**Background**

Fabrication shops weld, grind and assemble frames and machine parts that are too heavy to turn by hand. Today they turn them by crane, which is slow and leaves many seams out of position. They need a three-axis lifting L-arm positioner: a column raises an arm, the arm rolls about a level axis, and a turntable on the arm carries the work. We expect to build 40 a year.

**Goals**

- Carry 300 kg, up to 1.3 m across, with its centre of gravity 100 to 500 mm above the table and up to 150 mm off the table's axis.
- Roll and table turn without end, at 5 rpm or more.
- Set the roll axis anywhere from 600 to 1,200 mm above the floor, at 6 m/min or more.
- The table sinks no more than 5 mm under full load.
- The operator jogs to positions at a separate console, stores them, and steps through them with a pedal.
- Return 350 A of welding current from the table.

**Constraints**

- The table takes existing jigs: four M16 bolts on a 320 mm square.
- Feet within 1.6 x 1.0 m, height up to 2.1 m with the arm level, mass up to 1,200 kg. It is lifted whole by crane, and stands unanchored under full load.
- Supply 400 V, three phases, 16 A; drives up to 2.25 kW in all.
- If a drive element fails, the load may fall no more than 50 mm.
- People work beside it: gaps to ISO 13854, 25 mm for fingers and 120 mm for feet.
- Grinding dust and weld spatter, indoors.

The maker is a machine builder with cutting, forming, welding, machining, painting, assembly and electrical shops. Its suppliers offer castings, forgings, profiles, mouldings, gears, heat treatment, circuit boards and drive components.

## Design

## What 300 kg does at the end of an arm

The payload weighs 2,943 N. I allow an estimated 293 kg for arm and table and 118 kg for the carriage, so the lift raises 711 kg, or 7.05 kN with its covers.

The roll is loaded most when the common centre of arm and work stands level with its axis. Arm and table have their centre about 0.2 m under the roll axis: 293 x 9.81 x 0.2 = 575 N·m. With the table's face 130 mm under the axis, work whose centre is only 100 mm up adds 2,943 x 0.030 = 88 N·m, and its 150 mm of offset acts square to that with 441 N·m. Together that is about 800 N·m. Tall work partly balances the arm and needs less. The table itself needs 441 N·m.

## Layout, and what loses

The table's axis stands 1,395 mm ahead of the column. Work of 650 mm radius then overlaps the leg tips, at 825 mm, by only 80 mm, and a welder can walk round it.

| Choice | Taken | Alternative | Why it loses |
|---|---|---|---|
| Lift | ball screw with brakes | self-locking trapezoidal screw | at about 33 %, 7.05 kN x 0.1 m/s needs 2.1 kW of the 2.25 kW |
| | | counterweight | 411 kg plus half the payload is 561 kg more; the machine passes 1,200 kg |
| Table height | 130 mm under the roll axis | straight arm, table on the axis | a centre 500 mm up puts up to 1.54 kN·m on the roll, so its motor grows to 1.1 kW or more and the drives to at least 2.57 kW |
| Table drive | gearmotor hanging under the nose | motor lying in the beam | the nose has 134 mm inside, the motor is 138 mm thick, and it needs a right-angle gear |
| Front closure | sliding steel covers | bellows | spatter burns through the folds |

The hanging drive has a price. Its cover reaches 600 mm under the roll axis, so a level arm would meet the floor before the stroke ends.

## Lifting without letting go

A 1.1 kW motor gives 7.5 N·m. Through a 22:44 toothed belt and a screw of 10 mm lead at 85 %, that is 7.5 x 2 x 2π / 0.01 x 0.85 = 8.0 kN, at 7 m/min. The 40 mm screw hangs from two angular-contact bearings, so the load keeps it in tension.

A ball screw runs back: the load turns it with about 9.8 N·m. A 23 N·m spring brake therefore sits on the screw itself, below the belt, and an overspeed switch shuts it if the belt breaks. A bronze safety nut follows the ball nut. The motor has a 16 N·m brake of its own.

Two size 35 rails stand 480 mm apart. One rail's blocks lie against shoulders; the other side has 1 mm of float, so two imperfect faces don't fight.

## Two turning axes from one set of parts

Both axes use a 460 mm four-point slewing ring with 85 inner teeth, a 17-tooth pinion and a 43:1 cycloidal reducer, 215:1 in all. One ring takes tilting, thrust and radial load in 50 mm of height.

| Axis | Needed | Motor | Given | Speed |
|---|---|---|---|---|
| Roll | 800 N·m | 0.75 kW | 5.1 x 215 x 0.92 = 1,010 N·m | 6.5 rpm |
| Table | 441 N·m | 0.37 kW | 2.52 x 215 x 0.92 = 500 N·m | 6.5 rpm |

At 1,010 N·m the teeth carry 1,010 / 0.17 = 5.9 kN. The reducers bolt on from the motor's side, so each comes off without opening its ring.

Jigs screw into blind M16 threads in a 30 mm fixture plate. With nuts under a 15 mm plate, bolts 40 mm long would end 19 mm below it and pass the ring's screws by 9 mm, where a finger needs 25 mm. With nothing standing out below, the gap is 28 mm. The plate holds 20 mm of thread with room for drill and tap, and weighs 15 kg more than the thin one. A bolt must stand 16 to 20 mm out of the jig's base.

## The arm and its knee

The beam is a welded box 250 mm wide in 6 mm plate. Its weakest section is at the floor hatch, which takes 140 of 238 mm. There the moment is about 5.3 kN·m on 230 cm³, or 23 MPa. Stiffness and the knee's weld govern, as the load reverses with every roll. The upright's front is therefore 15 mm thick, a 10 mm rib carries the beam's top through to the arm's 25 mm back, and the sides have a 15 mm radius in the knee. I estimate 70 MPa at that weld, so a range of 140 MPa as it reverses; its fatigue life must be worked out before release, and tested.

A 180 mm neck joins arm and hub with eight M16 screws. It leaves 34 mm between the arm's back and the front panels.

## Keeping feet out from under the drive cover

Two of the lift's four switches and the roll's two guard this zone. With the arm near level, the lift may only rise from 770 mm down; at 740 mm a second channel cuts all drives. The cover's lowest corner is then 132 mm up at the worst roll angle, about 9 degrees, which leaves 12 mm for stopping. Each of these four permits motion only while it sees metal, so a cut lead forbids it.

## Closing the column's front

A shield rides on the carriage, with two slats above and two below, behind fixed panels. They run on plastic shoes in grooved aluminium strips. The strips' seats are milled in the same set-up as the rails' seats, so the grooves follow the carriage.

## Current and cables

A flat energy chain takes eight cables to the carriage. A slip ring in the neck passes power and signals, and a bent conduit leads five cables down the arm. Welding current goes through two 200 A brushes at each ring and two hollow copper bolts in the neck. The roll's ring is insulated, so the current has no way through the bearings.

## Pieces and processes at forty a year

No piece repays a mould, so nearly everything is cut, bent, welded or machined.

| Pieces | Material | Process and what it asks |
|---|---|---|
| Legs, cross tubes | S235 hollow section | sawn, welded |
| Column shell, 8 mm | S235 | laser, bent; wide bend radii |
| Rail beds, bridge, lower rib | S235, 20 mm | laser; seats milled after welding, so they need stock |
| Arm plates, nose plate, carriage plate | S235, 6 to 25 mm | laser; seats milled after welding |
| Hub flange, table disc, fixture plate | S355 | cut, milled |
| Neck, bearing housings | C45 | turned |
| Pinions | 16MnCr5 | hobbed, case hardened, bore ground |
| Edge strips | 6063-T6 | extruded profile, sawn |
| Sliding covers, doors, box, console walls | DC01, 2 mm | laser, bent |
| Earth rings, current bolts | copper | turned; sawn and faced |
| Rails, screw, rings, motors, brakes, electrics | – | bought |

## Order of assembly and service

The column is welded, milled and painted first. Electrics, rails and screw follow, then the lift motor and belt, and the carriage that was built on the bench. Covers go in with their strips. The finished arm bolts to the neck, the table follows, and the console comes last. The rear door opens on the roll's drive and on the grease points of lift and roll; belt and lift motor come out at the top, under the lid; ports in the upright and nose open on the slip ring and brushes.

## Verdict on each target

- Payload and offsets: not shown yet. Lift, roll and table have 950 N, 210 N·m and 59 N·m to spare, which must also cover the friction of guides and rings. That has to be worked out from their makers' data, then tested; if it takes more, a higher reduction can trade speed for force.
- Work 1.3 m across: met; it clears the upright by over 500 mm.
- Endless turning at 5 rpm: met, 6.5 rpm.
- Roll axis 600 to 1,200 mm: missed with the arm level, when the control stops the lift at 780 mm, 10 mm before the switch. With the arm rolled 69 degrees or more it runs from 540 to 1,320 mm, but work 1.3 m across, turned on its side, needs about 650 mm to clear the floor.
- Lift speed: met, 7 m/min.
- Sinking under 5 mm: to be tested; estimate 4 mm, still to be backed by a sum over column, guides, rings and arm.
- Console and pedal: met. Stored positions: to be tested with the controller's program.
- Welding return: not shown yet. Brushes and socket are rated 400 A, but the two 35 mm² cables carry 350 / 70 = 5 A/mm² in a closed conduit; their heating must be worked out for the welder's duty cycle, and tested.
- Jig bolts: met, M16 threads on a 320 mm square.
- Feet: met, 1,385 x 820 mm. Height: met, 1,880 mm. Mass: met, 1,081 kg.
- Crane: met by estimate; about 430 kg on each of the column's two M16 eyes and 230 kg on the nose's, where DIN 580 allows 500 kg at up to 45 degrees.
- Standing unanchored: met by estimate; the loaded centre of gravity lies about 0.4 m ahead of the column, the feet reach 0.825 m.
- Supply: met, motors of 2.22 kW against 2.25 kW, and fuses of 10 A against 16 A.
- Fall under 50 mm: missed if the screw breaks, as nothing catches the carriage then, though its thread sees only 7,050 / 616 = 11 MPa; missed too if a pinion or reducer of roll or table breaks, as each of these axes has its only brake on the motor. After a belt break I estimate 30 mm, to be tested.
- Finger gap: met behind the arm, 30 mm over the panels' screw heads; met under the table, where the fixture plate lies 72 mm over the ring's seat and the ring's screws end at 44 mm, which leaves 28 mm. Foot gap: under the drive cover, to be tested with the real stopping distance, and if that exceeds 12 mm the second channel's switch must sit higher; missed under work 1.3 m across turned on its side, which leaves less than 120 mm with the roll axis below 770 mm, and no switch guards that. The corner of tall work reaches lower still as it rolls past.
- Dust and spatter: to be tested; box, cabinet and console have gaskets, the column itself has none, and its rear door has an open grille, which needs a filter mat to keep dust off screw and brakes.

Two smaller trade-offs remain. Table disc and fixture plate are reamed together and must stay a pair. The console's data bus is not isolated, since both ends share one supply; if a test beside 350 A of welding disturbs it, it needs isolated transceivers.

## What comes next

None of this is in the model below yet. All four items hold up its release, as do the open sums and changes above.

1. Give the carriage a fall arrester that works without the screw and stops the full load within 50 mm.
2. Give roll and table a second spring brake each, on the turning ring itself and tripped by its speed, to stop loads of 800 and 441 N·m within the same 50 mm, to be tested; room for them must still be found, as the hub turns 4 mm behind the shield and the nose has only 134 mm inside. Arrester, brakes and the guides' friction share the (8,000 - 7,050) / 9.81 = 97 kg that the lift has to spare by estimate, so lift and roll must be reckoned again with their real weights.
3. Lay a safety mat under the work's whole sweep, which bars all motion but lifting while anyone stands on it; its reach follows from the stopping time.
4. Ask the buyer whether 650 mm will do for the widest work on its side, and whether 780 mm is low enough for the level arm. If 780 mm is too high, the table needs a flatter drive, with its cover about 780 - 600 = 180 mm higher.

design.py (build123d, millimetres) builds the pieces and their assembly, and ends with product, the parts list, where each made piece names the folder of its shop programs. Its other words: bodies: what moves as one, the first standing still; joins: how the copies of a body hold; joints: a tree, each at 0 in the pose drawn; stops: copies that meet at the end of a range; couples: gears, screws, belts and cables; followers: pushed along until they touch; cables: drawn only; order: each copy with the way it comes from, and how far; show: about six seconds of the product at work; beside: lies by the product; carries: the load of its use; yearly: how many are made in a year; spec: the ratings, loads, sizes and flows of such a product; drives: what moves each axis; tools: tool points with their payload; tolerances: datums, sizes and fits that matter, by piece. Part 1 of 5:

FILE: design.py
"""Three-axis lifting L-arm positioner for 300 kg of work, with its console."""

from math import acos, atan2, cos, degrees, hypot, pi, radians, sin, tan

from build123d import *


# ---- Axes. The column's front is x = 0; the arm points to -x.
LIFT_LOW, LIFT_HIGH, LIFT_NOW = 540, 1320, 1205  # height of the roll axis
TRIP, OVERRUN = 3, 20  # past each end of the stroke: the limit switch, then the buffers; the lift stops within 10
UPRIGHT_ZONE = 65  # the arm counts as level until it is rolled so far
LOW_ZONE, FLOOR_LIMIT = 770, 740  # the level arm may only rise from the first; the second cuts the drives, and leaves 120 for a foot under the drive cover
ROLL_NOW, TABLE_NOW = 3, 33
TABLE_X, TABLE_DROP = -1395, 130  # table axis; plate face under the roll axis

# ---- Column
COL_D, COL_W, COL_CHAMFER, COL_WALL, COL_BEND = 560, 665, 55, 8, 12
COL_TOP, LID_T, HEIGHT = 1765, 3, 1880
SHELL_TOP, COL_IN = COL_TOP - LID_T, COL_W / 2 - COL_WALL
PLATE_CORNER = 25  # plates inside clear the shell's bends
OPENING = 564  # front opening
INNER_X, RIB_X, TONGUE_Y = 30, 122, 150  # front edges of the plates inside; rib and bridge reach between the rails with a tongue
RIB_TOP, RIB_T, BRIDGE_Z, BRIDGE_T = 250, 20, 1610, 20
BRIDGE_TOP = BRIDGE_Z + BRIDGE_T
FRAME_T, FRAME_W = 20, 35
# Threads for eye bolts to DIN 580. The whole machine hangs on the column's two and the nose's; the arm alone on the nose's and the upright's; the carriage on its own two.
LARGE_EYE, SMALL_EYE, EYE_TAPPED, EYE_PLAY, PLUG_LENGTH = 16, 12, 26, 1.5, 16  # plugs close the outer ones flush
COLUMN_EYES, CARRIAGE_EYES, NOSE_EYE = [(200, s * 307) for s in (-1, 1)], (-100, 100), (270, 0)
GUSSET_Z, GUSSET_L, GUSSET_T = (640, 1220), 100, 15
LID_HOLES = [(x, s * 307) for x in (230, 470) for s in (-1, 1)] + [(534, s * 150) for s in (-1, 1)]
HOOD_FRONT, HOOD_RIDGE, HOOD_FOOT, HOOD_TAIL, HOOD_W = -25, 40, 145, 174, 666
HOOD_HOLES = [(162, s * 307) for s in (-1, 1)]
SHEET, SHEET_BEND = 2, 2  # covers, doors, box and console
GLAND_D, GLAND_Z, GLAND_Y = 20.5, 300, (-10, 40)
EARTH_SOCKET, SOCKET_THREAD, SOCKET_L = (-120, 330), (30, 1.5), 34  # for the welding return; y, z

# ---- Base
BASE_W, LEG_W, LEG_H, LEG_WALL, LEG_R = 712, 60, 100, 8, 12
LEG_TIP, CAP_T = -825, 6
PAD_L, PAD_W, PAD_T, ANCHOR_D = 110, 114, 12, 18
LEG_Y, LEG_TOP, LEG_L = (BASE_W - LEG_W) / 2, PAD_T + LEG_H, COL_D - LEG_TIP - 2 * CAP_T
CROSS_X, CROSS_L = (60, 500), BASE_W - 2 * LEG_W
BASE_T = 25

# ---- Front covers
# Panel, outer slat, inner slat and shield lie one behind the other. They always overlap, and a lip or a hem closes each step, so that no edge passes another.
STRIP_Z, STRIP_Y, STRIP_X, STRIP_BACK = (114, 1860), (256, 312), (-12, 26), 278  # a strip's body stands 4 clear of the column's opening
STRIP_HOLE_Y, STRIP_HOLE_Z = 297, (140, 365, 740, 1100, 1495, 1735)
STRIP_BED, STRIP_BED_Z, STRIP_SEAT = (10, 25), (120, 1755), 6  # a flat under each strip, milled to this height together with the rails' seats
COVER_STEP, COVER_W, SHIELD_H, UPPER_H, LOWER_H = 11, 540, 820, 295, 345
OUTER_SLAT_X, INNER_SLAT_X, SHIELD_X = [STRIP_X[0] - SHEET + k * COVER_STEP for k in (1, 2, 3)]
LIP, LIP_W, PUSH_LIP, SLAT_LAP = 9, 504, 17, 10
HEM_H, HEM_GAP, HEM_PAD = 28, 5.5, 12  # the lower covers hook into each other with open hems, and land on a pad in the lower hem's bend
HEM_R, HEM_LAP = HEM_GAP / 2 + SHEET, HEM_H + SHEET + HEM_PAD
STOP_Y, STOP_D, UPPER_SHOULDER, LOWER_SHOULDER = 261, 4, 75, 80  # each slat comes to rest with its shoulders on two pins
POST_Y, POST_Z, POST_D = 245, 95, 16
PANEL_W, PANELS_Z = 612, ((114, 390), (1470, COL_TOP))
TOE_W, TOE_Z, TOE_LIP = CROSS_L - 8, 8, 20  # the lower panel goes on down between the legs, and keeps toes from under the shield
GROOVE_W, SIDE_PLAY = 6, 2  # only the covers' shoes touch the grooves; their play toward each groove's bottom
SHOE_T, SHOE_W, SHOE_L, SHOE_NOTCH, SHOE_IN = 5.4, 14, 30, 5, 35  # a shoe clips into a notch, so far from the cover's end or hem
SHOE_X = COVER_W / 2 - SHOE_NOTCH
SHIELD_SHOES, UPPER_SHOES, LOWER_SHOES = [(low + SHOE_IN, high - SHOE_IN) for low, high in ((HEM_H - SHIELD_H / 2, SHIELD_H / 2), (UPPER_SHOULDER, UPPER_H), (LOWER_SHOULDER, LOWER_H - HEM_H))]
# lower edges of the upper inner, upper outer, lower inner and lower outer slat: now, and at rest
SLATS_NOW = [LIFT_NOW + SHIELD_H / 2 + k * SHEET - UPPER_H for k in (1, 2)] + [LIFT_NOW - SHIELD_H / 2 - k * (LOWER_H - HEM_LAP) for k in (1, 2)]
SLATS_REST = [PANELS_Z[1][0] - k * (UPPER_H - SLAT_LAP) for k in (2, 1)] + [PANELS_Z[0][1] - LOWER_H] * 2
STOP_PINS = [(z + shoulder - STOP_D / 2, length) for z, shoulder, length in zip(SLATS_REST, (UPPER_SHOULDER, UPPER_SHOULDER, LOWER_SHOULDER), (28, 16, 28))]

# ---- Slewing rings, pinions and gearmotors, alike in both turning axes. z = 0 is the ring's seat.
RING_D, RACE_D, RING_H, OUTER_H, INNER_Z = 460, 397, 50, 42, 6
OUTER_PCD, INNER_PCD, RING_BOLTS, RING_PILOT, PILOT_H = 430, 372, 12, 352, 3
MODULE, RING_TEETH, PINION_TEETH, BACKLASH, REDUCTION = 4, 85, 17, 0.15, 43
CENTRES, GEARING = MODULE * (RING_TEETH - PINION_TEETH) / 2, RING_TEETH / PINION_TEETH
PINION_Z, PINION_W, SHAFT_D, WASHER_D, WASHER_T = 5, 35, 28, 40, 6
SPLINES, SPLINE_D, SPLINE_W, SPLINE_R = 6, 34, 7, 0.5  # ISO 14 6 x 28 x 34: 55 MPa on the flanks at the peak of 324 N m
SEAT_T, SEAT_DEEP = 25, 2  # carriage plate and nose plate
SEAT_BACK = SEAT_DEEP - SEAT_T
REDUCER_L, REDUCER_PILOT, REDUCER_FLANGE, REDUCER_T, REDUCER_PITCH = 95, 80, 160, 15, 128  # square flange, screwed on from the motor's side
REDUCER_SEAT, REDUCER_SEAT_R, REDUCER_Z = REDUCER_FLANGE + 2, 25, SEAT_BACK + SEAT_DEEP  # its faced seat
DISC_T, TABLE_D, HUB_D = 25, 420, 396
DISC_Z = RING_H - PILOT_H
DISC_TOP = DISC_Z + DISC_T
EARTH_D, EARTH_BORE, EARTH_T, EARTH_PCD = 180, 80, 10, 104
INSULATOR_T, SHROUD_D, SHROUD_H = 2, 186, 42  # under the roll's earth ring; the shroud parts the brushes from the gears' grease
BOLT_D, BOLT_BORE, BOLT_PCD, BOLT_SLEEVE, BOLT_HOLE = 16, 9, 108, 18, 19  # two insulated, hollow copper bolts take the welding current through the neck
WELD_LUG_T, M8_WASHER, DISC_SPRING = 3, (16, 8.4, 1.6), (18, 8.4, 2, 2.3)  # the spring washer to DIN 6796: outside, bore, thickness, and height when tight; free, it is 2.6
BRUSH_R, BRUSH_SPREAD, BRUSH_THREAD, BRUSH_END = 70, 25, (30, 1.5), -58
SWITCH_R, SWITCH_THREAD, SWITCH_L, SWITCH_GAP = 112, (12, 1), 90, 2
TARGET_D, TARGET_DEEP = 36, 12  # the table's home mark leaves three times the switch's range free all round
LOBE_R, LOBE_TURN, ROLL_SWITCH_R, ROLL_SWITCH_SPREAD = 248, 56, 240, 4  # the hub's lobe; where its gap stands with the arm level; the roll's two switches
PORT_ANGLE, PORT_Z = 15, 22  # the ring's grease port
NOZZLE_R, NOZZLE_ANGLES = 163, (135, 105)  # grease for the teeth of roll and table
FIXTURE, FIXTURE_T, FIXTURE_TAPPED, FIXTURE_PITCH, JIG_HOLE, FIXTURE_PORT = 360, 30, 24, 320, 18, (20.955, 1.814)  # port: R1/2 to ISO 7
FIXTURE_PCD, FIXTURE_SINK, DOWEL_D, DOWEL_DEEP, AIR_WAY = 280, 10.2, 10, 18, 25
TABLE_SEAT = -TABLE_DROP - FIXTURE_T - DISC_TOP
# motors: body diameter, stator length, brake length
LIFT_MOTOR, ROLL_MOTOR, TABLE_MOTOR, ENCODER_L = (176, 220, 75), (156, 175, 65), (138, 140, 55), 35

# ---- Carriage and guides
ROLL_SEAT, PINION_TURN = 97, 210  # x of the ring's seat; where the pinion stands, seen from the front
CARRIAGE_W, CARRIAGE_H, CARRIAGE_BACK = 556, 520, ROLL_SEAT - SEAT_BACK
STIFFENER_L, STIFFENER_W, STIFFENER_T, STIFFENER_Z = 320, 45, 15, 245
RAIL_Y, RAIL_W, RAIL_H, RAIL_PITCH, RAIL_HOLES, RAIL_L = 240, 34, 29, 80, 17, 1360  # size 35 profile rail
BLOCK_W, BLOCK_L, BLOCK_H, BLOCK_PITCH, BLOCK_Z = 70, 112, 55, 50, 200
RAIL_X, RAIL_MID = CARRIAGE_BACK - SEAT_DEEP + BLOCK_H, (RIB_TOP + BRIDGE_Z) / 2
BED_T, BED_EDGE, BED_L = 20, 208, BRIDGE_Z - RIB_TOP
BED_BACK = RAIL_X - SEAT_DEEP + BED_T
FLOAT = 1  # the rail and blocks at -y lie against shoulders; the others stand so far clear of theirs, and are set by running the carriage
BUFFER_X, BUFFER_Y, BUFFER_H = 143, 120, LIFT_LOW - OVERRUN - STIFFENER_Z - RIB_TOP
TAB_T, TAB_SLOT, SWITCH_CAM, CAM_TOP = 6, 20, (15, 20), 380  # the cam's top stands so far over the roll axis
CAM_X, TAB_Y, SWITCH_STEP = CARRIAGE_BACK + STIFFENER_W, -(STIFFENER_L + SWITCH_CAM[1]) / 2, LOW_ZONE - FLOOR_LIMIT
SWITCH_Z = [z + CAM_TOP for z in (LIFT_LOW - TRIP - SWITCH_STEP, LIFT_LOW - TRIP, FLOOR_LIMIT, LOW_ZONE)]  # upper limit, lower limit, floor limit, low zone
TAB_Z, CAM_L = [z + SWITCH_STEP / 2 for z in SWITCH_Z[::2]], LIFT_HIGH + TRIP + CAM_TOP - SWITCH_Z[0]  # the cam's foot leaves the upper limit's switch, its top the other three
NECK_D, NECK_BORE, NECK_L, NECK_PILOT, NECK_SPIGOT, NECK_PCD = 180, 66, 77, 80, 6, 140  # its length leaves 30 between arm and column, for fingers
NECK_SEAT, NECK_Z, ARM_Z = NECK_D + 2, DISC_TOP - SEAT_DEEP, DISC_TOP + NECK_L - 2 * SEAT_DEEP  # it stands in a faced seat at each end
SLIP_D, SLIP_SHAFT, SLIP_PCD, SLIP_T, SLIP_WAY, DRIVER_PITCH, DRIVER_FLATS, DRIVER_T = 56, 36, 96, 5, 42, 72, 28, 3
CHAIN_T, CHAIN_W, CHAIN_R, CHAIN_END_L, CHAIN_PITCH = 36, 104, 100, 36, 50  # energy chain, 26 x 88 inside and 760 long
CHAIN_X, CHAIN_Y, CHAIN_Z, CARRIER_Z = 270, -97, 808, -82  # its moving leg; the heights of its fixed end and, from the roll axis, of its moving end

# ---- Lift drive
SCREW_X, SCREW_D, LEAD, SCREW_END = 215, 40, 10, 72  # the end stands so far over the thrust housing's seat
SCREW_Z, FOOT_Z = BRIDGE_TOP - SEAT_DEEP, RIB_TOP - SEAT_DEEP  # the housings' seats, cut after welding
NUT_D, NUT_RIM, NUT_FLANGE, NUT_PCD = 63, 93, 14, 78  # ball nut to DIN 69051
SAFETY_THREAD, SAFETY_IN = (50, 1.5), 10  # the safety nut is screwed into the flange
BRACKET_W, BRACKET_H, BRACKET_Z, BRACKET_NOSE = 120, 50, 100, 50
BRACKET_L = SCREW_X - CARRIAGE_BACK + SEAT_DEEP  # from its foot to the screw
BRACKET_HOLES = [(s * 42, BRACKET_H / 2 + k * 13) for s in (-1, 1) for k in (-1, 1)]
HOUSING_D, HOUSING_FLANGE, HOUSING_PCD, HOUSING_T, HOUSING_DEEP = 80, 150, 126, 14, 42
THRUST, FLOATING = (30, 62, 16), (25, 52, 15)  # bearings 7206 and 6205
CAP_D, CAP_PCD, CAP_H, CAP_BORE = 96, 80, 6, 54
FOOT_D, FOOT_FLANGE, FOOT_PCD, FOOT_T, FOOT_H, FOOT_FLOOR, FOOT_BEARING = 70, 184, 166, 12, 40, 8, 18
BRAKE_D, BRAKE_L, BRAKE_PCD, BRAKE_SHAFT, BRAKE_KEY_Z = 130, 50, 112, 20, -12  # spring brake on the screw itself: 23 N m against the load's 9.8
TRIP_D, TRIP_L, TRIP_PCD, TRIP_SHAFT, TRIP_FLAT = 70, 40, 86, 10, 4  # overspeed switch on its tail, driven by a flat so far from the axis
PULLEY_KEY, BRAKE_KEY = (8, 7, 32, 4), (6, 6, 18, 3.5)  # DIN 6885: width, height, length, depth in the shaft
MOTOR_AT, MOTOR_PLATE, MOTOR_PLATE_T, MOTOR_SLOTS = (393.5, -170), 220, 10, ((-88, 72), 88)  # the centres suit a belt of 760
BELT_SLACK, BELT_TAKE_UP = 20, 5  # the motor slides in so far to take the belt off, and out so far to tension it
JACK_LUG, JACK_GAP, JACK_Z, JACK_L = (40, 22, 15), 28, 8, 55
MOTOR_PILOT, MOTOR_PCD, MOTOR_SHAFT = 95, 115, 24  # IEC 90 B14
BELT_PITCH, BELT_W, BELT_Z, SMALL_TEETH, LARGE_TEETH = 8, 20, 30, 22, 44  # HTD 8M
MOUNT_BAR, MOUNT_PITCH, MOUNT_T, MOUNT_W, MOUNT_H, MOUNT_AT = (15, 30), (150, 700), 5, 220, 740, (403, 950)  # inverter plate; its middle in x, z
MOUNT_HOLES = [(s * MOUNT_PITCH[0] / 2, k * MOUNT_PITCH[1] / 2) for s in (-1, 1) for k in (-1, 1)]
INVERTERS, TERMINALS_AT, RESISTOR_AT = [(x, 205) for x in (-65, 0, 65)], (0, 35), (0, -290)
INVERTER_L, RESISTOR_L, TERMINALS, RELAY = 155, 165, (136, 52, 45), (22.5, 96, 76)
RELAY_X, TERMINALS_X = -68.5, 11.5  # on the cabinet's rail
CABINET_STUD, LID_STUD = (90, -55), (75, -120)  # protective earth, from the cabinet's middle
CABINET_H, CABINET_D, CABINET_Y, CABINET_GLANDS, CABINET_GLAND_Z = 370, 138, 140, (-45, -12), 55  # dust-proof, IP54
VENT, VENT_D, VENT_PITCH, FAN_T, FAN_HUB, OUTLET_T, FAN_Y, OUTLET_AT = 90, 76, 71.5, 36, 34, 12, -70, (130, 72)  # filter fan low on its lid, outlet filter high on its side
ENTRY, ENTRY_WAY, ENTRY_Z, ENTRY_PITCH = (200, 60, 5), (168, 48), 46, (18, 28)  # cable entry plate under it
ENTRY_CABLES = (5, 0, 9, 12, 3, 6, 6, 5, 0), (5, 5, 5, 5, 5, 6, 11, 8, 11)  # what pierces its two rows of membranes, from the rear

# ---- Arm, measured from the roll axis
ARM_W, ARM_T, ARM_BACK_T, ARM_BOTTOM, ARM_TOP = 250, 6, 25, -395, 125
ARM_X, ARM_IN = ROLL_SEAT - ARM_Z, ARM_W / 2 - ARM_T
ROOT, LEAN = (-190, -178), 8  # where the beam's top meets the upright; lean of the upright's front
UPRIGHT_T, KNEE_R, KNEE_RIB_T, KNEE_RIB_HOLE = 15, 15, 10, 56  # the upright's front; the knee's radius, its rib
NOSE_D, NOSE_TAIL, NOSE_UNDER = 480, -1080, TABLE_SEAT + SEAT_BACK
BEAM_END_Z = -240  # the beam's top at the nose plate
CHIN_X, CHEEK_X, TIP_X, TIP_Y = -1412, -1450, -1610, 62
SEAM_X, NOSE_SIDE_T = -1150, 8  # the nose's sides are butt welded to the beam's
WEB_X = (-640, NOSE_TAIL - ARM_T)
CONDUIT_THREAD, CONDUIT_WALL, CONDUIT_R, CONDUIT_PLAY, CONDUIT_THREADED, CONDUIT_GLAND_L = (40, 1.5), 2, 100, 0.2, 14, 24  # steel conduit M40 to EN 60423
CONDUIT_X, CONDUIT_TOP, CONDUIT_Z, CONDUIT_END = -125, -140, -320, WEB_X[1] - 22  # down the upright, and along the beam into the nose
CONDUIT_HOLES = [(11, 0, 3), (6, 4, 11), (6, -4, 11), (10, 5.6, -7.5), (10, -5.6, -7.5)]  # in its glands, for motor, encoder, switch and welding leads: size, across, up
CLAMP_X, CLAMP_Z, CLAMP_LOOP, CLAMP_W, CLAMP_T, CLAMP_FOOT = (-1215, -1300), -322, (22, 12), 15, 2, 24  # cable clamps on the nose's sides
PEEP_W, PEEP_Y, PEEP_HOLES = 120, (18, 135), [(ARM_IN + s * 70, y) for s in (-1, 1) for y in (30, 123)]  # to the table's brushes and switch; up from the chin
HATCH_X, HATCH_L, HATCH_W = -420, 260, 140
HATCH_HOLES = [(HATCH_X + s * 140, k * 80) for s in (-1, 1) for k in (-1, 1)]
PORT_D, PORT_PCD = 180, 198
TOOLING_HOLES = [(s * 80, k * 80) for s in (-1, 1) for k in (-1, 1)]  # hold the arm to the fixture while the neck's seat is cut
COWL_X, COWL_L, COWL_W, COWL_H, COWL_LIP = -1291, 238, 200, 205, 20
COWL_HOLES = [(s * 85, k * 111) for s in (-1, 1) for k in (-1, 1)]

# ---- Rear door and box
DOOR_W, DOOR_H, DOOR_Z, DOOR_RIM, DOOR_GAP = 476, 1038, 983, 25, 3
GRILLE, GRILLE_PITCH, GRILLE_COUNT, GRILLE_Z = (14, 5.3), (20.5, 8.3), (17, 21), 1330
DOOR_HINGES, DOOR_LOCKS, DOOR_LOCK_Y = (575, 1378), (630, 1337), 215
LARGE_HINGE, SMALL_HINGE = (12, 32), (7, 20)  # barrel, length of a leaf
SWING, BOX_SWING = 180, 153.5  # a door opens until it lies on its hinges; the box's door, until its plug meets the rear door
LOCK_D, LOCK_PLAY, KEEPER, KEEPER_L, CAM_REACH, CAM_CRANK = 20, 0.5, (20, 3), 46, 28, 15
BOX_W, BOX_H, BOX_D, BOX_Y, BOX_Z, BOX_GAP, BOX_RIM, BOX_AJAR = 270, 660, 74, 65, 880, 3, 15, 29
RIM_GAP, GASKET, GASKET_SET = 5, (7, 4), 2.8  # box and cabinet stand so far inside their covers, and squeeze a gasket to this
BODY_W, BODY_H, BODY_D = BOX_W - 2 * RIM_GAP, BOX_H - 2 * RIM_GAP, BOX_D + BOX_RIM - SHEET - GASKET_SET
HINGE_PAD = (10, 16)
BOX_HOLES = [(s * 110, k * 300) for s in (-1, 1) for k in (-1, 1)]
BOX_GLANDS, BOX_HINGES, CATCH_IN, CLOSING_HOLE = (-100, -50), (-235, 235), 13, 8
BOX_CATCHES = [(0, s * (BODY_H / 2 - CATCH_IN)) for s in (1, -1)]
CATCH_T, CATCH_TAPPED, CATCH_TOP = 12, 12, BOX_D + BOX_RIM - SHEET - 0.5
DIN_L, DIN_PITCH, BOX_RAILS = 190, 170, (90, -30, -250)
BOX_EARTH = (-240, 35)  # the earth screw in its near wall; y, z
DOOR_STUD, RIB_STUD, LUG_T = (-10, -250), (440, -270), 1.5  # protective earth
ISOLATOR_AT, PLUG_AT, INLET_AT = (-4, 168), (-62, -178), (42, -170)
ISOLATOR_THREAD, ISOLATOR_BODY = (22, 1), 43  # single-hole mounting
PLUG_L, INLET_L, PLUG_W = 83, 70, 32  # screw pitches of connector sizes 10B and 6B

# ---- Console, measured from the middle of its foot
CONSOLE_AT, CONSOLE_TURN = (915, -955), -9.5
PLINTH_L, PLINTH_W, PLINTH_H, PLINTH_R, PLINTH_TAPPED = 410, 290, 30, 6, 14
PLINTH_ANCHORS = [(s * 184, k * 110) for s in (-1, 1) for k in (-1, 1)]  # for M10 floor anchors
DESK_W, DESK_D, DESK_NOSE, DESK_NOSE_Z, DESK_SLOPE, APRON, SKIRT = 326, 224, -200, 650, 18, 62, 14
DESK_LID_W, DESK_LID_L = DESK_W + 8, (DESK_D / 2 + SHEET - DESK_NOSE) / cos(radians(DESK_SLOPE))
CHIN_Y, CHIN_Z, CHIN_IN, FLOOR_T = -170, 542, 3, 4
FLOOR_HOLES = [(s * 125, k * 80) for s in (-1, 1) for k in (-1, 1)]
FRONT_Z, FRONT_H, FRONT_RIM, FRONT_AJAR = 288, 496, 15, 10
FRONT_LAND, FRONT_SEAL, FRONT_SEAL_IN, LID_PLAY = 20, (12, 18), 6, 0.2  # the door laps so far over its frame, which squeezes the seal to 13; play of the lid's cams
FRONT_HINGES, FRONT_LOCKS, FRONT_LOCK_X, APRON_LOCKS, APRON_LOCK_Z = (-180, 180), (-158, 158), -122, (-120, 120), 612
LID_SCREWS, LID_SCREW_Z = (-100, 100), 738
DESK_GLANDS = (66, 56), (-100, 60)  # y, z on the right side; x, z on the back
LONG_GLAND_L, GUARD_L = 62, 30
FACE_W, FACE_L, FACE_T, FACE_CUT = 298, 286, 2, (270, 258)
FACE_STUDS = [(s * 142, y) for s in (-1, 1) for y in (-120, 0, 120)]
KEY_X, KEY_Y, KEY_D = [53 * k for k in range(-2, 3)], [51 - 32 * k for k in range(5)], 16.2
DOMES = [(KEY_X[c], KEY_Y[r]) for c, rows in enumerate(((1, 2, 3, 4), (1, 2, 4), (1, 2, 4), (1, 2))) for r in rows]
TOGGLES = [(KEY_X[c], KEY_Y[r]) for c, r in ((1, 0), (2, 0), (3, 0), (3, 3))]
SELECTORS, WHITE_AT, BLUE_AT, STOP_AT = [(KEY_X[3], KEY_Y[4]), (KEY_X[4], KEY_Y[1])], (KEY_X[4], KEY_Y[3]), (KEY_X[4], KEY_Y[4]), (KEY_X[4], -115)
KEYS = [*DOMES, *TOGGLES, *SELECTORS, WHITE_AT, BLUE_AT, STOP_AT]
WINDOW_Y, WINDOW, FILTER_T = 103, (40, 19), 2
BOARD_T, DISPLAY_BOARD, DISPLAY_Y, DISPLAY_POST = 1.6, (264, 58), 96, 12
DISPLAY_HOLES = [(x, y) for x in (-79.5, 79.5) for y in (-24, 24)]
CONTROL_BOARD, CONTROL_Z, CONTROL_POST = (180, 110), 380, 10
CONTROL_HOLES = [(x, y) for x in (-85, 0, 85) for y in (-50, 50)]
MAIN_PLUG, PEDAL_PLUG, RIBBON_PLUG, DISPLAY_PLUG = (58, -47), (-60, -47), (-68, -6), (-100, -21)
KEY_PLUGS = {at: (14.5 * (k // 2) - 73, 41 - 16 * (k % 2)) for k, at in enumerate(sorted(KEYS))}
KEY_PITCH, RESET_PITCH = 2.5, 3.96  # JST XH for the keys and the stop, JST VH for the reset
PEDAL_AT, PEDAL_HOOD = (510, -540), (220, 150, 135)

CLINCH = {4: (5.4, 7.9, 2), 6: (8.7, 11, 4)}  # clinch nuts: hole, body, height
LEAD_IN = 0.5  # chamfer of bores and spigots
EDGE_BREAK = 0.3  # of the cut edges that a hand meets: milled on machined plates, and brushed on the other blanks; broken=False is a sheet as the laser leaves it
ADD, CUT = Mode.ADD, Mode.SUBTRACT


# ---- Features that many pieces share


def polar(r, angle):
    return r * cos(radians(angle)), r * sin(radians(angle))


def ring(pcd, count, start=0, about=(0, 0)):
    """Points on a pitch circle."""
    return [(about[0] + x, about[1] + y) for x, y in (polar(pcd / 2, start + k * 360 / count) for k in range(count))]


def corners(x, y, about=(0, 0)):
    return [(about[0] + i * x, about[1] + k * y) for i in (-1, 1) for k in (-1, 1)]


def holes(d, points):
    """Round holes in the open sketch."""
    with Locations(*points):
        Circle(d / 2, mode=CUT)


def window(x0, x1, y0, y1, r=0, mode=CUT):
    """A rectangle in the open sketch."""
    with Locations(((x0 + x1) / 2, (y0 + y1) / 2)):
        RectangleRounded(x1 - x0, y1 - y0, r, mode=mode) if r else Rectangle(x1 - x0, y1 - y0, mode=mode)


def block(x0, x1, y0, y1, z0, z1, mode=ADD):
    with Locations((x0, y0, z0)):
        Box(x1 - x0, y1 - y0, z1 - z0, align=Align.MIN, mode=mode)


def boss(d, z0, z1, points=((0, 0),), plane=Plane.XY, mode=ADD):
    """Cylinders from z0 to z1 along the plane's normal."""
    with Locations(*[plane.location * Pos(x, y, (z0 + z1) / 2) for x, y in points]):
        Cylinder(d / 2, abs(z1 - z0), mode=mode)


def bore(d, z0, z1, points=((0, 0),), plane=Plane.XY):
    boss(d, z0, z1, points, plane, CUT)


def lead_in(d, z, opens, at=(0, 0), size=LEAD_IN):
    """Chamfers the mouth of a bore at z; opens: 1 upward, -1 downward."""
    with Locations(Location((*at, z - opens * size / 2), (90 - 90 * opens, 0, 0))):
        Cone(d / 2, d / 2 + size, size, mode=CUT)


def break_rims(p):
    """Breaks the cut edges round both faces of a plate, or both ends of a tube."""
    chamfer([edge for face in p.faces().filter_by(Plane.XY) for edge in face.outer_wire().edges()], EDGE_BREAK)


def break_edges(p, t=SHEET):
    """Breaks the long edges of a sheet's cut faces, which are no wider than it is thick. Two that meet in a corner's seam stay square."""
    cuts = [face for face in p.faces().filter_by(GeomType.PLANE) if 2 * face.area < t * face.outer_wire().length]
    edges = [edge for face in cuts for edge in face.edges().filter_by(GeomType.LINE) if edge.length > 5 * t]
    chamfer([edge for edge in edges if sum((edge @ 0.5 - other @ 0.5).length < t / 2 for other in edges) == 1], EDGE_BREAK)


def hexagon(flats, z0, z1, mode=ADD):
    with BuildSketch(Plane.XY.offset(z0)) as s:
        RegularPolygon(flats / 2, 6, major_radius=False)
    extrude(s.sketch, z1 - z0, mode=mode)


def turned(profile, mode=ADD):
    """A profile of (radius, z), revolved."""
    with BuildSketch(Plane.XZ) as s:
        Polygon(*profile, align=None)
    revolve(s.sketch, Axis.Z, mode=mode)


def folded(points, t, r):
    """The section of a bent strip, from its middle line."""
    with BuildSketch() as s:
        with BuildLine():
            FilletPolyline(*points, radius=r + t / 2)
        trace(line_width=t)
    return s.sketch


def flange(a, b, leg, t=SHEET, angle=90, ears=0):
    """Folds a flange up from the edge a to b of a sheet on z = 0, which lies to the edge's left. leg: outside length; ears: what its ends stand out, to close a corner."""
    a, b, r = Vector(*a), Vector(*b), t
    along = (b - a).normalized()
    side = Plane(b, x_dir=along.cross(Vector(0, 0, 1)), z_dir=-along)
    round_to = lambda radius, turn: Vector(radius * sin(radians(turn)), r + t - radius * cos(radians(turn)))
    straight = Vector(*polar(leg - (r + t) * tan(radians(angle / 2)), angle))
    with BuildSketch(side) as knee:
        with BuildLine():
            for radius in (r, r + t):
                ThreePointArc(*[round_to(radius, k * angle / 2) for k in range(3)])
            for turn in (0, angle):
                Line(round_to(r, turn), round_to(r + t, turn))
        make_face()
    extrude(knee.sketch, (b - a).length, dir=side.z_dir)
    with BuildSketch(side.offset(-ears)) as flat:
        Polygon(round_to(r + t, angle), round_to(r + t, angle) + straight, round_to(r, angle) + straight, round_to(r, angle), align=None)
    extrude(flat.sketch, (b - a).length + 2 * ears, dir=side.z_dir)


def tray(w, h, rim, t=SHEET):
    """A sheet of w x h outside with four flanges; the corners are welded shut."""
    x, y = w / 2 - 2 * t, h / 2 - 2 * t
    block(-x, x, -y, y, 0, t)
    around = [(-x, -y), (x, -y), (x, y), (-x, y)]
    for a, b in zip(around, around[1:] + around[:1]):
        flange(a, b, rim, t, ears=t - 0.2)


def teeth(count, root, tip, play):
    """The outline of an involute gear of 20 degrees with a tooth on +x; play thins each tooth."""
    pitch, step = MODULE * count / 2, 360 / count
    base = pitch * cos(radians(20))
    involute = lambda r: tan(acos(base / r)) - acos(base / r)
    half = lambda r: degrees((pi * MODULE / 2 - play) / 2 / pitch + involute(pitch) - involute(max(r, base)))
    start = max(root, base)
    flank = [start + (tip - start) * k / 4 for k in range(5)]
    with BuildSketch() as s:
        with BuildLine():
            for k in range(count):
                for side in (-1, 1):
                    points = [polar(r, k * step + side * half(r)) for r in flank]
                    if root < base:
                        Spline(*points)
                        Line(polar(root, k * step + side * half(root)), points[0])
                    else:
                        ThreePointArc(*points[::2])
                ThreePointArc(*[polar(tip, k * step + side * half(tip)) for side in (-1, 0, 1)])
                ThreePointArc(polar(root, k * step + half(root)), polar(root, (k + 0.5) * step), polar(root, (k + 1) * step - half(root)))
        make_face()
        if root < base:
            fillet(s.vertices().filter_by(lambda v: hypot(v.X, v.Y) < root + 0.01), MODULE / 2)
    return s.sketch


def plan(front, inset, r):
    """The column's plan from x = front backward, so far inside its skin."""
    y, x, c = COL_W / 2 - inset, COL_D - inset, COL_CHAMFER - inset * (1 - tan(pi / 8))
    with BuildSketch() as s:
        Polygon((front, -y), (x - c, -y), (x, c - y), (x, y - c), (x - c, y), (front, y), align=None)
        fillet(s.vertices().filter_by(lambda v: v.X > front + 1), r)
    return s.sketch


# ---- Base and column


def tube(length):
    with BuildPart() as p:
        with BuildSketch():
            RectangleRounded(LEG_W, LEG_H, LEG_R)
            RectangleRounded(LEG_W - 2 * LEG_WALL, LEG_H - 2 * LEG_WALL, LEG_R - LEG_WALL, mode=CUT)
        extrude(amount=length)
    return p.part


def make_leg():
    with BuildPart() as p:
        add(tube(LEG_L))
        break_rims(p)
    return p.part


def make_cross_tube():
    return tube(CROSS_L)


def make_leg_cap():
    with BuildPart() as p:
        with BuildSketch():
            RectangleRounded(LEG_W - 2, LEG_H - 2, LEG_R - 1)
            holes(6, [(0, -35)])  # vent
        extrude(amount=CAP_T)
    return p.part


def make_foot_pad():
    with BuildPart() as p:
        with BuildSketch():
            RectangleRounded(PAD_L, PAD_W, 15)
            holes(ANCHOR_D, [(s * 28, 28) for s in (-1, 1)])  # M16 floor anchors
        extrude(amount=PAD_T)
    return p.part


def make_base_plate(broken=True):
    with BuildPart() as p:
        with BuildSketch():
            add(plan(INNER_X, COL_WALL, PLATE_CORNER))
            holes(BRAKE_D + 20, [(SCREW_X, 0)])  # the screw's brake comes off through it
            window(CAM_X - SWITCH_CAM[0] - 10, CAM_X + 10, TAB_Y - 20, TAB_Y + 20, 5)  # the switch cam dips into it
        extrude(amount=BASE_T)
        if broken:
            chamfer(p.faces().filter_by(Plane.XY).edges(), EDGE_BREAK)
    return p.part


def make_column_shell(broken=True):
    x, y, c = COL_D - COL_WALL / 2, (COL_W - COL_WALL) / 2, COL_CHAMFER - COL_WALL / 2 * (1 - tan(pi / 8))
    half = [(COL_WALL / 2, OPENING / 2), (COL_WALL / 2, y), (x - c, y), (x, y - c)]
    wall = Plane.YZ.shift_origin((0, 0, -LEG_TOP))
    with BuildPart() as p:
        extrude(folded(half + [(u, -v) for u, v in half[::-1]], COL_WALL, COL_BEND), SHELL_TOP - LEG_TOP, dir=(0, 0, 1))
        with BuildSketch(wall.offset(COL_D - COL_WALL)):
            with Locations((0, DOOR_Z)):
                RectangleRounded(DOOR_W + 2 * DOOR_GAP, DOOR_H + 2 * DOOR_GAP, 4)
            with Locations(*[(y, GLAND_Z) for y in GLAND_Y]):
                Circle(GLAND_D / 2)
            with Locations(EARTH_SOCKET):
                Circle(SOCKET_THREAD[0] / 2 + 0.25)
        extrude(amount=COL_WALL, mode=CUT)
        bore(6, 0, COL_WALL, [(s * STRIP_HOLE_Y, z) for s in (-1, 1) for z in STRIP_HOLE_Z], wall)  # M6 for the edge strips
        if broken:
            break_edges(p, COL_WALL)
    return p.part


BUFFERS = [(BUFFER_X, s * BUFFER_Y) for s in (-1, 1)]
FOOT_HOLES, BRAKE_HOLES, TRIP_HOLES = [polar(FOOT_PCD / 2, a) for a in (30, 100, 260, 330)], ring(BRAKE_PCD, 3), ring(TRIP_PCD, 2, 90)
HOUSING_HOLES = [polar(HOUSING_PCD / 2, a) for a in (60, 120, 240, 300)]
MOTOR_BOLTS = [(x, s * MOTOR_SLOTS[1]) for x in MOTOR_SLOTS[0] for s in (-1, 1)]
MOTOR_HOLES = [(MOTOR_AT[0] + x, MOTOR_AT[1] + y) for x, y in MOTOR_BOLTS]
RIB_WAY, SEAT_PLAY = (358, -230), 0.1


def shelf(slot):
    """What rib and bridge share. They stand back behind the rails' seats, where cutter and runner blocks pass; the screw comes in by the slot."""
    with BuildSketch() as s:
        add(plan(RAIL_X + 2, COL_WALL, PLATE_CORNER))
        window(RIB_X, RAIL_X + 30, -TONGUE_Y, TONGUE_Y, 10, ADD)
        with Locations((SCREW_X - 100, 0)):
            SlotCenterToCenter(200, slot, mode=CUT)
        holes(8, BUFFERS)  # M8
    return s.sketch


def make_lower_rib():
    with BuildPart() as p:
        with BuildSketch():
            add(shelf(BRAKE_D + 4))
            window(330, 480, -170, 170, 40)
            holes(36, [RIB_WAY])  # for the leads of brake and overspeed switch
            holes(8, [(SCREW_X + x, y) for x, y in FOOT_HOLES])  # M8
            holes(6, [RIB_STUD])  # M6
        extrude(amount=RIB_T)
        bore(FOOT_FLANGE + SEAT_PLAY, RIB_T - SEAT_DEEP, RIB_T, [(SCREW_X, 0)])
    return p.part


def make_bridge():
    """Carries the ball screw and the lift motor."""
    x, y = MOTOR_AT
    with BuildPart() as p:
        with BuildSketch():
            add(shelf(HOUSING_D + 1))
            with Locations((x + (BELT_TAKE_UP - BELT_SLACK) / 2, y)):
                SlotCenterToCenter(BELT_SLACK + BELT_TAKE_UP, LIFT_MOTOR[0] + 8, mode=CUT)
            window(x - 45 - BELT_SLACK, x + 45 + BELT_TAKE_UP, y, y + 150, 12)  # the motor's terminal box passes here
            holes(10, MOTOR_HOLES + [(SCREW_X + u, v) for u, v in HOUSING_HOLES])  # M10
        extrude(amount=BRIDGE_T)
        bore(HOUSING_FLANGE + SEAT_PLAY, BRIDGE_T - SEAT_DEEP, BRIDGE_T, [(SCREW_X, 0)])
    return p.part


def make_jack_lug():
    """Its bolt pushes the motor plate, and keeps the belt's tension."""
    w, h, t = JACK_LUG
    with BuildPart() as p:
        with BuildSketch() as s:
            window(-w / 2, w / 2, 0, h, mode=ADD)
            fillet(s.vertices().group_by(Axis.Y)[-1], 6)
            holes(8, [(0, JACK_Z)])  # M8
        extrude(amount=t)
    return p.part


def make_top_frame():
    with BuildPart() as p:
        with BuildSketch():
            add(plan(INNER_X, COL_WALL, PLATE_CORNER))
            add(plan(0, COL_WALL + FRAME_W, 5), mode=CUT)
            holes(6, LID_HOLES + HOOD_HOLES)  # M6
            holes(LARGE_EYE, COLUMN_EYES)  # M16
        extrude(amount=FRAME_T)
    return p.part


RAIL_STATIONS = [RAIL_PITCH * (k - RAIL_HOLES // 2) for k in range(RAIL_HOLES)]


def rail_bed(play):
    """x = 0 is the rail's middle, z = 0 its seat."""
    with BuildPart() as p:
        block(BED_EDGE - RAIL_Y, COL_IN - RAIL_Y, -BED_L / 2, BED_L / 2, SEAT_DEEP - BED_T, SEAT_DEEP)
        block(BED_EDGE - RAIL_Y, RAIL_W / 2 + play, -BED_L / 2, BED_L / 2, 0, SEAT_DEEP, CUT)
        bore(8, -BED_T, 0, [(0, y) for y in RAIL_STATIONS])  # M8
    return p.part


def make_rail_bed():
    return rail_bed(0)


def make_free_rail_bed():
    return rail_bed(FLOAT)


def make_gusset():
    with BuildPart() as p:
        with BuildSketch():
            Polygon((15, 0), (GUSSET_L, 0), (GUSSET_L, 15), (15, GUSSET_L), (0, GUSSET_L), (0, 15), align=None)
        extrude(amount=GUSSET_T)
    return p.part


def make_switch_tab():
    """Two switches are set in the slot, each between two nuts."""
    y = (SWITCH_STEP + TAB_SLOT) / 2
    with BuildPart() as p:
        with BuildSketch():
            window(-16, 72, -y - 16, y + 16, 4, ADD)
            SlotCenterToCenter(2 * y, SWITCH_THREAD[0] + 0.5, rotation=90, mode=CUT)
        extrude(amount=TAB_T)
    return p.part


def make_plate_bar():
    """Holds the inverter plate off the wall."""
    with BuildPart() as p:
        Box(*MOUNT_BAR, MOUNT_PITCH[0] + 30)
        bore(6, -MOUNT_BAR[0], MOUNT_BAR[0], ends((0, 0), MOUNT_PITCH[0]), Plane.YZ)  # M6
    return p.part


def make_lock_keeper():
    size, wall = KEEPER
    with BuildPart() as p:
        block(0, size, 0, wall, -KEEPER_L / 2, KEEPER_L / 2)
        block(0, wall, 0, size, -KEEPER_L / 2, KEEPER_L / 2)
    return p.part


def make_column_lid(broken=True):
    with BuildPart() as p:
        with BuildSketch() as s:
            add(plan(0, 0, COL_BEND + COL_WALL))
            fillet(s.vertices().group_by(Axis.X)[0], COL_BEND + COL_WALL)
            window(-10, INNER_X - 3, -OPENING / 2 - 2, OPENING / 2 + 2, 3)  # the front covers rise into the hood
            holes(6.6, LID_HOLES + HOOD_HOLES)
            holes(LARGE_EYE + EYE_PLAY, COLUMN_EYES)
        extrude(amount=LID_T)
        if broken:
            chamfer(p.faces().filter_by(Plane.XY).edges(), EDGE_BREAK)
    return p.part


def make_hood(broken=True):
    t, h = SHEET / 2, HEIGHT - COL_TOP
    line = [(HOOD_FRONT + t, 0), (HOOD_FRONT + t, h - t), (HOOD_RIDGE - t, h - t), (HOOD_FOOT - 2 * t, t), (HOOD_TAIL, t)]
    with BuildPart() as p:
        extrude(Plane.XZ * folded(line, SHEET, SHEET_BEND), HOOD_W / 2 - SHEET, both=True)
        bore(6.6, 0, SHEET, HOOD_HOLES)
        if broken:
            break_edges(p)
    return p.part


def make_hood_side():
    h = HEIGHT - COL_TOP
    with BuildPart() as p:
        with BuildSketch() as s:
            Polygon((HOOD_FRONT, 0), (HOOD_FOOT, 0), (HOOD_FOOT, SHEET), (HOOD_RIDGE, h), (HOOD_FRONT, h), align=None)
            fillet(s.vertices().group_by(Axis.Y)[-1], SHEET + SHEET_BEND)
        extrude(amount=SHEET)
    return p.part


# ---- Front covers


def make_strip_bed():
    """Its face and its holes follow the rails' seats, whatever the welded shell does. The origin lies in the middle of the flat as sawn."""
    t, w = STRIP_BED
    with BuildPart() as p:
        block(t / 2 - STRIP_SEAT, t / 2, -w / 2, w / 2, *STRIP_BED_Z)
        bore(6.6, -t, t, [(0, z) for z in STRIP_HOLE_Z], Plane.YZ)
    return p.part


def strip_section():
    """The edge strip on the +y side, with a groove for each slat and one for the shield."""
    (x0, x1), (y0, y1), bottom = STRIP_X, STRIP_Y, SHOE_X + SHOE_W / 2 + SIDE_PLAY
    grooves = [(x + (SHEET + s * GROOVE_W) / 2, y) for x in (OUTER_SLAT_X, INNER_SLAT_X, SHIELD_X) for s, y in ((-1, y0), (-1, bottom), (1, bottom), (1, y0))]
    return [(x0, y0), *grooves, (x1, y0), (x1, STRIP_BACK), (-STRIP_SEAT, STRIP_BACK), (-STRIP_SEAT, y1), (x0 + 3, y1), (x0, y1 - 3)]


def make_right_strip():
    with BuildPart() as p:
        with BuildSketch(Plane.XY.offset(STRIP_Z[0])):
            Polygon(*strip_section(), align=None)
        extrude(amount=STRIP_Z[1] - STRIP_Z[0], dir=(0, 0, 1))
        bore(6.6, STRIP_X[0], 0, [(STRIP_HOLE_Y, z) for z in STRIP_HOLE_Z], Plane.YZ)
        for z, length in STOP_PINS:
            bore(STOP_D, STRIP_X[0], STRIP_X[0] + length + 3, [(STOP_Y, z)], Plane.YZ)  # comes out in the next groove
    return p.part


def make_left_strip():
    with BuildPart() as p:
        add(make_right_strip())
        mirror(about=Plane.XZ, mode=Mode.REPLACE)
    return p.part


POSTS = corners(POST_Y, POST_Z)


def cover(y0, y1, shoes):
    """The wide part of a sliding cover, with a notch for each shoe."""
    block(-COVER_W / 2, COVER_W / 2, y0, y1, 0, SHEET)
    with Locations(*[(s * COVER_W / 2, y) for s in (-1, 1) for y in shoes]):
        Box(2 * SHOE_NOTCH, SHOE_L + 0.2, 3 * SHEET, mode=CUT)


def hem(y, inward, side, w=LIP_W):
    """Returns a cover's edge at y as an open hook. inward: the way from there to the cover; side: 1 on its back, -1 on its face."""
    with BuildSketch(Plane.YZ) as s:
        with Locations((y + inward * HEM_H, (SHEET + side * (HEM_GAP + SHEET)) / 2)):
            SlotOverall(2 * HEM_H, 2 * HEM_R)
            SlotOverall(2 * (HEM_H - SHEET), HEM_GAP, mode=CUT)
            with Locations((inward * HEM_H, 0)):
                Rectangle(2 * HEM_H, 4 * HEM_R, mode=CUT)
    extrude(s.sketch, w / 2, both=True)


def make_shield():
    """Rides on the carriage. Its upper edge pushes the upper slats, and its hem draws the lower ones up. Its shoes stand far from the posts, so the sheet gives to the grooves."""
    with BuildPart() as p:
        cover(HEM_R - SHIELD_H / 2, SHIELD_H / 2, SHIELD_SHOES)
        hem(-SHIELD_H / 2, 1, -1)
        bore(NECK_D + 4, 0, SHEET)
        bore(6.6, 0, SHEET, POSTS)
    return p.part

def make_upper_slat():
    """z = 0 is the face in view. The lower lip closes the step to the next cover; the upper one lies on that cover's edge."""
    x, knee = LIP_W / 2, 2 * SHEET
    with BuildPart() as p:
        cover(UPPER_SHOULDER, UPPER_H - knee, UPPER_SHOES)
        block(-x, x, knee, UPPER_SHOULDER, 0, SHEET)
        flange((-x, knee), (x, knee), LIP)
        flange((x, UPPER_H - knee), (-x, UPPER_H - knee), PUSH_LIP)
    return p.part


def make_lower_slat():
    """z = 0 is the face in view. The upper hem hangs in that of the cover behind it, and the lower one takes the next slat; a push on the face can't part them."""
    with BuildPart() as p:
        cover(LOWER_SHOULDER, LOWER_H - HEM_R, LOWER_SHOES)
        block(-LIP_W / 2, LIP_W / 2, HEM_R, LOWER_SHOULDER, 0, SHEET)
        hem(LOWER_H, -1, 1, LIP_W - 2 * SIDE_PLAY)
        hem(0, 1, -1)
    return p.part


def panel_lip(y, inward):
    """Folds a lip back from a panel's edge at y, to close the step to the slat; inward: the way from there to the panel, 1 or -1."""
    t = SHEET / 2
    extrude(Plane.YZ * folded([(y + inward * 3 * SHEET, t), (y + inward * t, t), (y + inward * t, SHEET - LIP)], SHEET, SHEET_BEND), LIP_W / 2, both=True)


def front_panel(z0, z1):
    """Seen from the front; y is the height over the floor."""
    with BuildSketch() as s:
        window(-PANEL_W / 2, PANEL_W / 2, z0, z1, 3, ADD)
        holes(6.6, [(k * STRIP_HOLE_Y, z) for k in (-1, 1) for z in STRIP_HOLE_Z if z0 < z < z1])
    return s.sketch


def make_lower_panel(broken=True):
    (z0, z1), foot = PANELS_Z[0], TOE_Z + 2 * SHEET
    with BuildPart() as p:
        extrude(front_panel(z0, z1 - 2 * SHEET), SHEET)
        block(-TOE_W / 2, TOE_W / 2, foot, z0, 0, SHEET)
        flange((-TOE_W / 2, foot), (TOE_W / 2, foot), TOE_LIP)
        panel_lip(z1, -1)
        if broken:
            break_edges(p)
    return p.part


def make_upper_panel(broken=True):
    z0, z1 = PANELS_Z[1]
    with BuildPart() as p:
        extrude(front_panel(z0 + 2 * SHEET, z1), SHEET)
        panel_lip(z0, 1)
        if broken:
            break_edges(p)
    return p.part


POST_L, POST_STUD, POST_TAPPED = ROLL_SEAT - SEAT_DEEP - SHIELD_X - SHEET, 16, 18
POST_RELIEF = (6.2, 3)
POST_PROFILE = [(3, -POST_STUD), (4, 1 - POST_STUD), (4, -POST_RELIEF[1]), (POST_RELIEF[0] / 2, -POST_RELIEF[1]), (POST_RELIEF[0] / 2, 0), (POST_D / 2, 0), (POST_D / 2, POST_L - 0.5),
                (POST_D / 2 - 0.5, POST_L)]


def make_shield_post():
    with BuildPart() as p:
        turned([(0, -POST_STUD), *POST_PROFILE, (0, POST_L)])  # M8 stud
        bore(6, POST_L - POST_TAPPED, POST_L)  # M6
    return p.part


# ---- Lift drive

HOUSING_OUT = [(HOUSING_D / 2 - 1, -HOUSING_DEEP), (HOUSING_D / 2, 1 - HOUSING_DEEP), (HOUSING_D / 2, 0), (HOUSING_FLANGE / 2, 0), (HOUSING_FLANGE / 2, HOUSING_T - 1), (HOUSING_FLANGE / 2 - 1, HOUSING_T)]
HOUSING_IN = [(THRUST[1] / 2 + 1, HOUSING_T), (THRUST[1] / 2, HOUSING_T - 1), (THRUST[1] / 2, -2 * THRUST[2]), (CAP_BORE / 2, -2 * THRUST[2]), (CAP_BORE / 2, -HOUSING_DEEP)]
CAP_HOLES, CAP_TAPPED = ring(CAP_PCD, 4), 12


def make_thrust_housing():
    with BuildPart() as p:
        turned(HOUSING_OUT + HOUSING_IN)
        bore(11, 0, HOUSING_T, HOUSING_HOLES)
        bore(6, HOUSING_T - CAP_TAPPED, HOUSING_T, CAP_HOLES)  # M6
    return p.part


CAP_OUT = [(THRUST[1] / 2 - 0.6, -HOUSING_T), (THRUST[1] / 2 - 0.1, 0.5 - HOUSING_T), (THRUST[1] / 2 - 0.1, 0), (CAP_D / 2, 0), (CAP_D / 2, CAP_H - 0.5), (CAP_D / 2 - 0.5, CAP_H)]


def make_bearing_cap():
    with BuildPart() as p:
        turned(CAP_OUT + [(CAP_BORE / 2, CAP_H), (CAP_BORE / 2, -HOUSING_T)])
        bore(6.6, 0, CAP_H, CAP_HOLES)
    return p.part


FOOT_OUT = [(FOOT_FLANGE / 2 - 1, 0), (FOOT_FLANGE / 2, 1), (FOOT_FLANGE / 2, FOOT_T), (FOOT_D / 2, FOOT_T), (FOOT_D / 2, FOOT_H - 1), (FOOT_D / 2 - 1, FOOT_H)]
FOOT_IN = [(FLOATING[1] / 2 + 1, FOOT_H), (FLOATING[1] / 2, FOOT_H - 1), (FLOATING[1] / 2, FOOT_FLOOR), (20, FOOT_FLOOR), (20, 0)]


def make_foot_housing():
    with BuildPart() as p:
        turned(FOOT_OUT + FOOT_IN)
        bore(9, 0, FOOT_T, FOOT_HOLES)
        bore(6, 0, FOOT_T, BRAKE_HOLES)  # M6
    return p.part


NUT_HOLES, NUT_TAPPED, BRACKET_TAPPED = [p for a in (-45, -15, 15, 45) for p in ring(NUT_PCD, 2, a)], 22, 26


def make_nut_bracket():
    """z = 0 rests on the nut's flange; the foot at -x sits in the carriage's pocket."""
    foot = Plane.YZ.offset(-BRACKET_L)
    with BuildPart() as p:
        block(-BRACKET_L, BRACKET_NOSE, -BRACKET_W / 2, BRACKET_W / 2, 0, BRACKET_H)
        bore(NUT_D, 0, BRACKET_H)
        lead_in(NUT_D, 0, -1)
        bore(8, 0, NUT_TAPPED, NUT_HOLES)  # M8
        bore(12, 0, BRACKET_TAPPED, BRACKET_HOLES, foot)  # M12
    return p.part


def make_motor_plate():
    with BuildPart() as p:
        with BuildSketch():
            RectangleRounded(MOTOR_PLATE, MOTOR_PLATE, 28)
            holes(MOTOR_PILOT + 0.3, [(0, 0)])
            holes(9, ring(MOTOR_PCD, 4, 45))
            with Locations(*[(x + (BELT_SLACK - BELT_TAKE_UP) / 2, y) for x, y in MOTOR_BOLTS]):
                SlotCenterToCenter(BELT_SLACK + BELT_TAKE_UP, 11, mode=CUT)
        extrude(amount=MOTOR_PLATE_T)
    return p.part


def ends(at, pitch):
    """Two screws, one above the other."""
    return [(at[0], at[1] + s * pitch / 2) for s in (-1, 1)]


def beside(at, pitch):
    return [(at[0] + s * pitch / 2, at[1]) for s in (-1, 1)]


INVERTER_HOLES, RESISTOR_HOLES = [p for at in INVERTERS for p in ends(at, INVERTER_L + 14)], beside(RESISTOR_AT, RESISTOR_L + 14)
MOUNT_FACE = MOUNT_BAR[0] + MOUNT_T - COL_IN
CHAIN_AT = (MOUNT_AT[0] - CHAIN_X - 2 * CHAIN_R - CHAIN_T / 2, CHAIN_Z - MOUNT_AT[1])  # the fixed end's seat, on the inverter plate
CHAIN_FOOT, CARRIER_FOOT = ends((35, 0), 26), beside((0, -90), 60)
CHAIN_HOLES = [(CHAIN_AT[0] + x, CHAIN_AT[1] + y) for x, y in CHAIN_FOOT]
CHAIN_REACH, CARRIER_REACH = CHAIN_Y - MOUNT_FACE, CHAIN_X - CHAIN_T / 2 - CARRIAGE_BACK


def make_inverter_plate():
    with BuildPart() as p:
        with BuildSketch():
            RectangleRounded(MOUNT_W, MOUNT_H, 5)
            holes(6.6, MOUNT_HOLES)
            holes(5, INVERTER_HOLES + RESISTOR_HOLES + CHAIN_HOLES)  # M5
            holes(4, beside(TERMINALS_AT, DIN_PITCH))  # M4
        extrude(amount=-MOUNT_T)
    return p.part


def make_chain_bracket():
    """Holds the energy chain's fixed end, on x = 0."""
    t = MOUNT_T
    with BuildPart() as p:
        extrude(Plane.XZ * folded([(50, t / 2), (-t / 2, t / 2), (-t / 2, CHAIN_REACH + CHAIN_W / 2)], t, t), 22, both=True)
        bore(5.5, 0, t, CHAIN_FOOT)
        bore(5, -t, 0, ends((0, CHAIN_REACH), CHAIN_PITCH), Plane.YZ)  # M5
    return p.part


def make_chain_carrier():
    """Holds the moving end; z = 0 lies on the carriage's back."""
    t, knee = MOUNT_T, -50
    with BuildPart() as p:
        extrude(Plane.YZ * folded([(-110, t / 2), (knee, t / 2), (knee, CARRIER_REACH - t / 2), (CHAIN_END_L / 2, CARRIER_REACH - t / 2)], t, t), CHAIN_W / 2, both=True)
        bore(6.6, 0, t, CARRIER_FOOT)
        bore(5, CARRIER_REACH - t, CARRIER_REACH, beside((0, 0), CHAIN_PITCH))  # M5
    return p.part


CABINET_CATCHES = ends((0, 0), CABINET_H - 2 * CATCH_IN)
ENTRY_HOLES = corners(ENTRY[0] / 2 - 7, ENTRY[1] / 2 - 10)
membrane = lambda row, k: (ENTRY_PITCH[0] * (k - len(ENTRY_CABLES[row]) // 2), ENTRY_PITCH[1] * (row - 0.5))


VENT_HOLES = corners(VENT_PITCH / 2, VENT_PITCH / 2)
OUTLET = Plane((-MOUNT_W / 2, *OUTLET_AT), x_dir=(0, 0, 1), z_dir=(-1, 0, 0))


def vent(plane):
    """The opening and the screw holes for a filter, in a wall under that plane."""
    bore(VENT_D, -SHEET, 0, plane=plane)
    bore(4.5, -SHEET, 0, VENT_HOLES, plane)


def make_cabinet():
    """Closes the inverters and the terminals against dust. Their screws hold it on the inverter plate."""
    y = CABINET_H / 2
    floor = lambda points: [(u, v - CABINET_Y) for u, v in points]
    with BuildPart() as p:
        tray(MOUNT_W, CABINET_H, CABINET_D)
        bore(5.5, 0, SHEET, floor(INVERTER_HOLES))
        bore(4.5, 0, SHEET, floor(beside(TERMINALS_AT, DIN_PITCH)))
        bore(GLAND_D, -y, SHEET - y, [(x, CABINET_GLAND_Z) for x in CABINET_GLANDS], Plane.XZ)
        with BuildSketch(Plane.XZ.offset(y)), Locations((0, ENTRY_Z)):
            RectangleRounded(*ENTRY_WAY, 6)
        extrude(amount=-SHEET, mode=CUT)
        bore(4.5, y - SHEET, y, [(u, ENTRY_Z + v) for u, v in ENTRY_HOLES], Plane.XZ)
        vent(OUTLET)
    return p.part


def make_cabinet_lid():
    with BuildPart() as p:
        tray(MOUNT_W + 2 * RIM_GAP, CABINET_H + 2 * RIM_GAP, BOX_RIM)
        bore(5.5, 0, SHEET, CABINET_CATCHES)
        vent(Plane((0, FAN_Y, SHEET)))
    return p.part


# ---- Turning axes


RING_HOLES = ring(OUTER_PCD, RING_BOLTS)
REDUCER_HOLES = corners(REDUCER_PITCH / 2, REDUCER_PITCH / 2)


def seat_points(turn, side, nozzle, switches):
    """What a ring's seat carries; the pinion, the brushes and the grease nozzle stand so many degrees from +x."""
    pinion = polar(CENTRES, turn)
    return {"pinion": [pinion], "reducer": [(pinion[0] + x, pinion[1] + y) for x, y in REDUCER_HOLES], "ring": RING_HOLES,
            "brushes": [polar(BRUSH_R, side + s * BRUSH_SPREAD) for s in (-1, 1)], "switch": switches, "nozzle": [polar(NOZZLE_R, nozzle)]}


ROLL_POINTS = seat_points(PINION_TURN, 0, NOZZLE_ANGLES[0], [polar(ROLL_SWITCH_R, LOBE_TURN + s * ROLL_SWITCH_SPREAD) for s in (-1, 1)])
TABLE_POINTS = seat_points(0, 180, NOZZLE_ANGLES[1], [(-SWITCH_R, 0)])
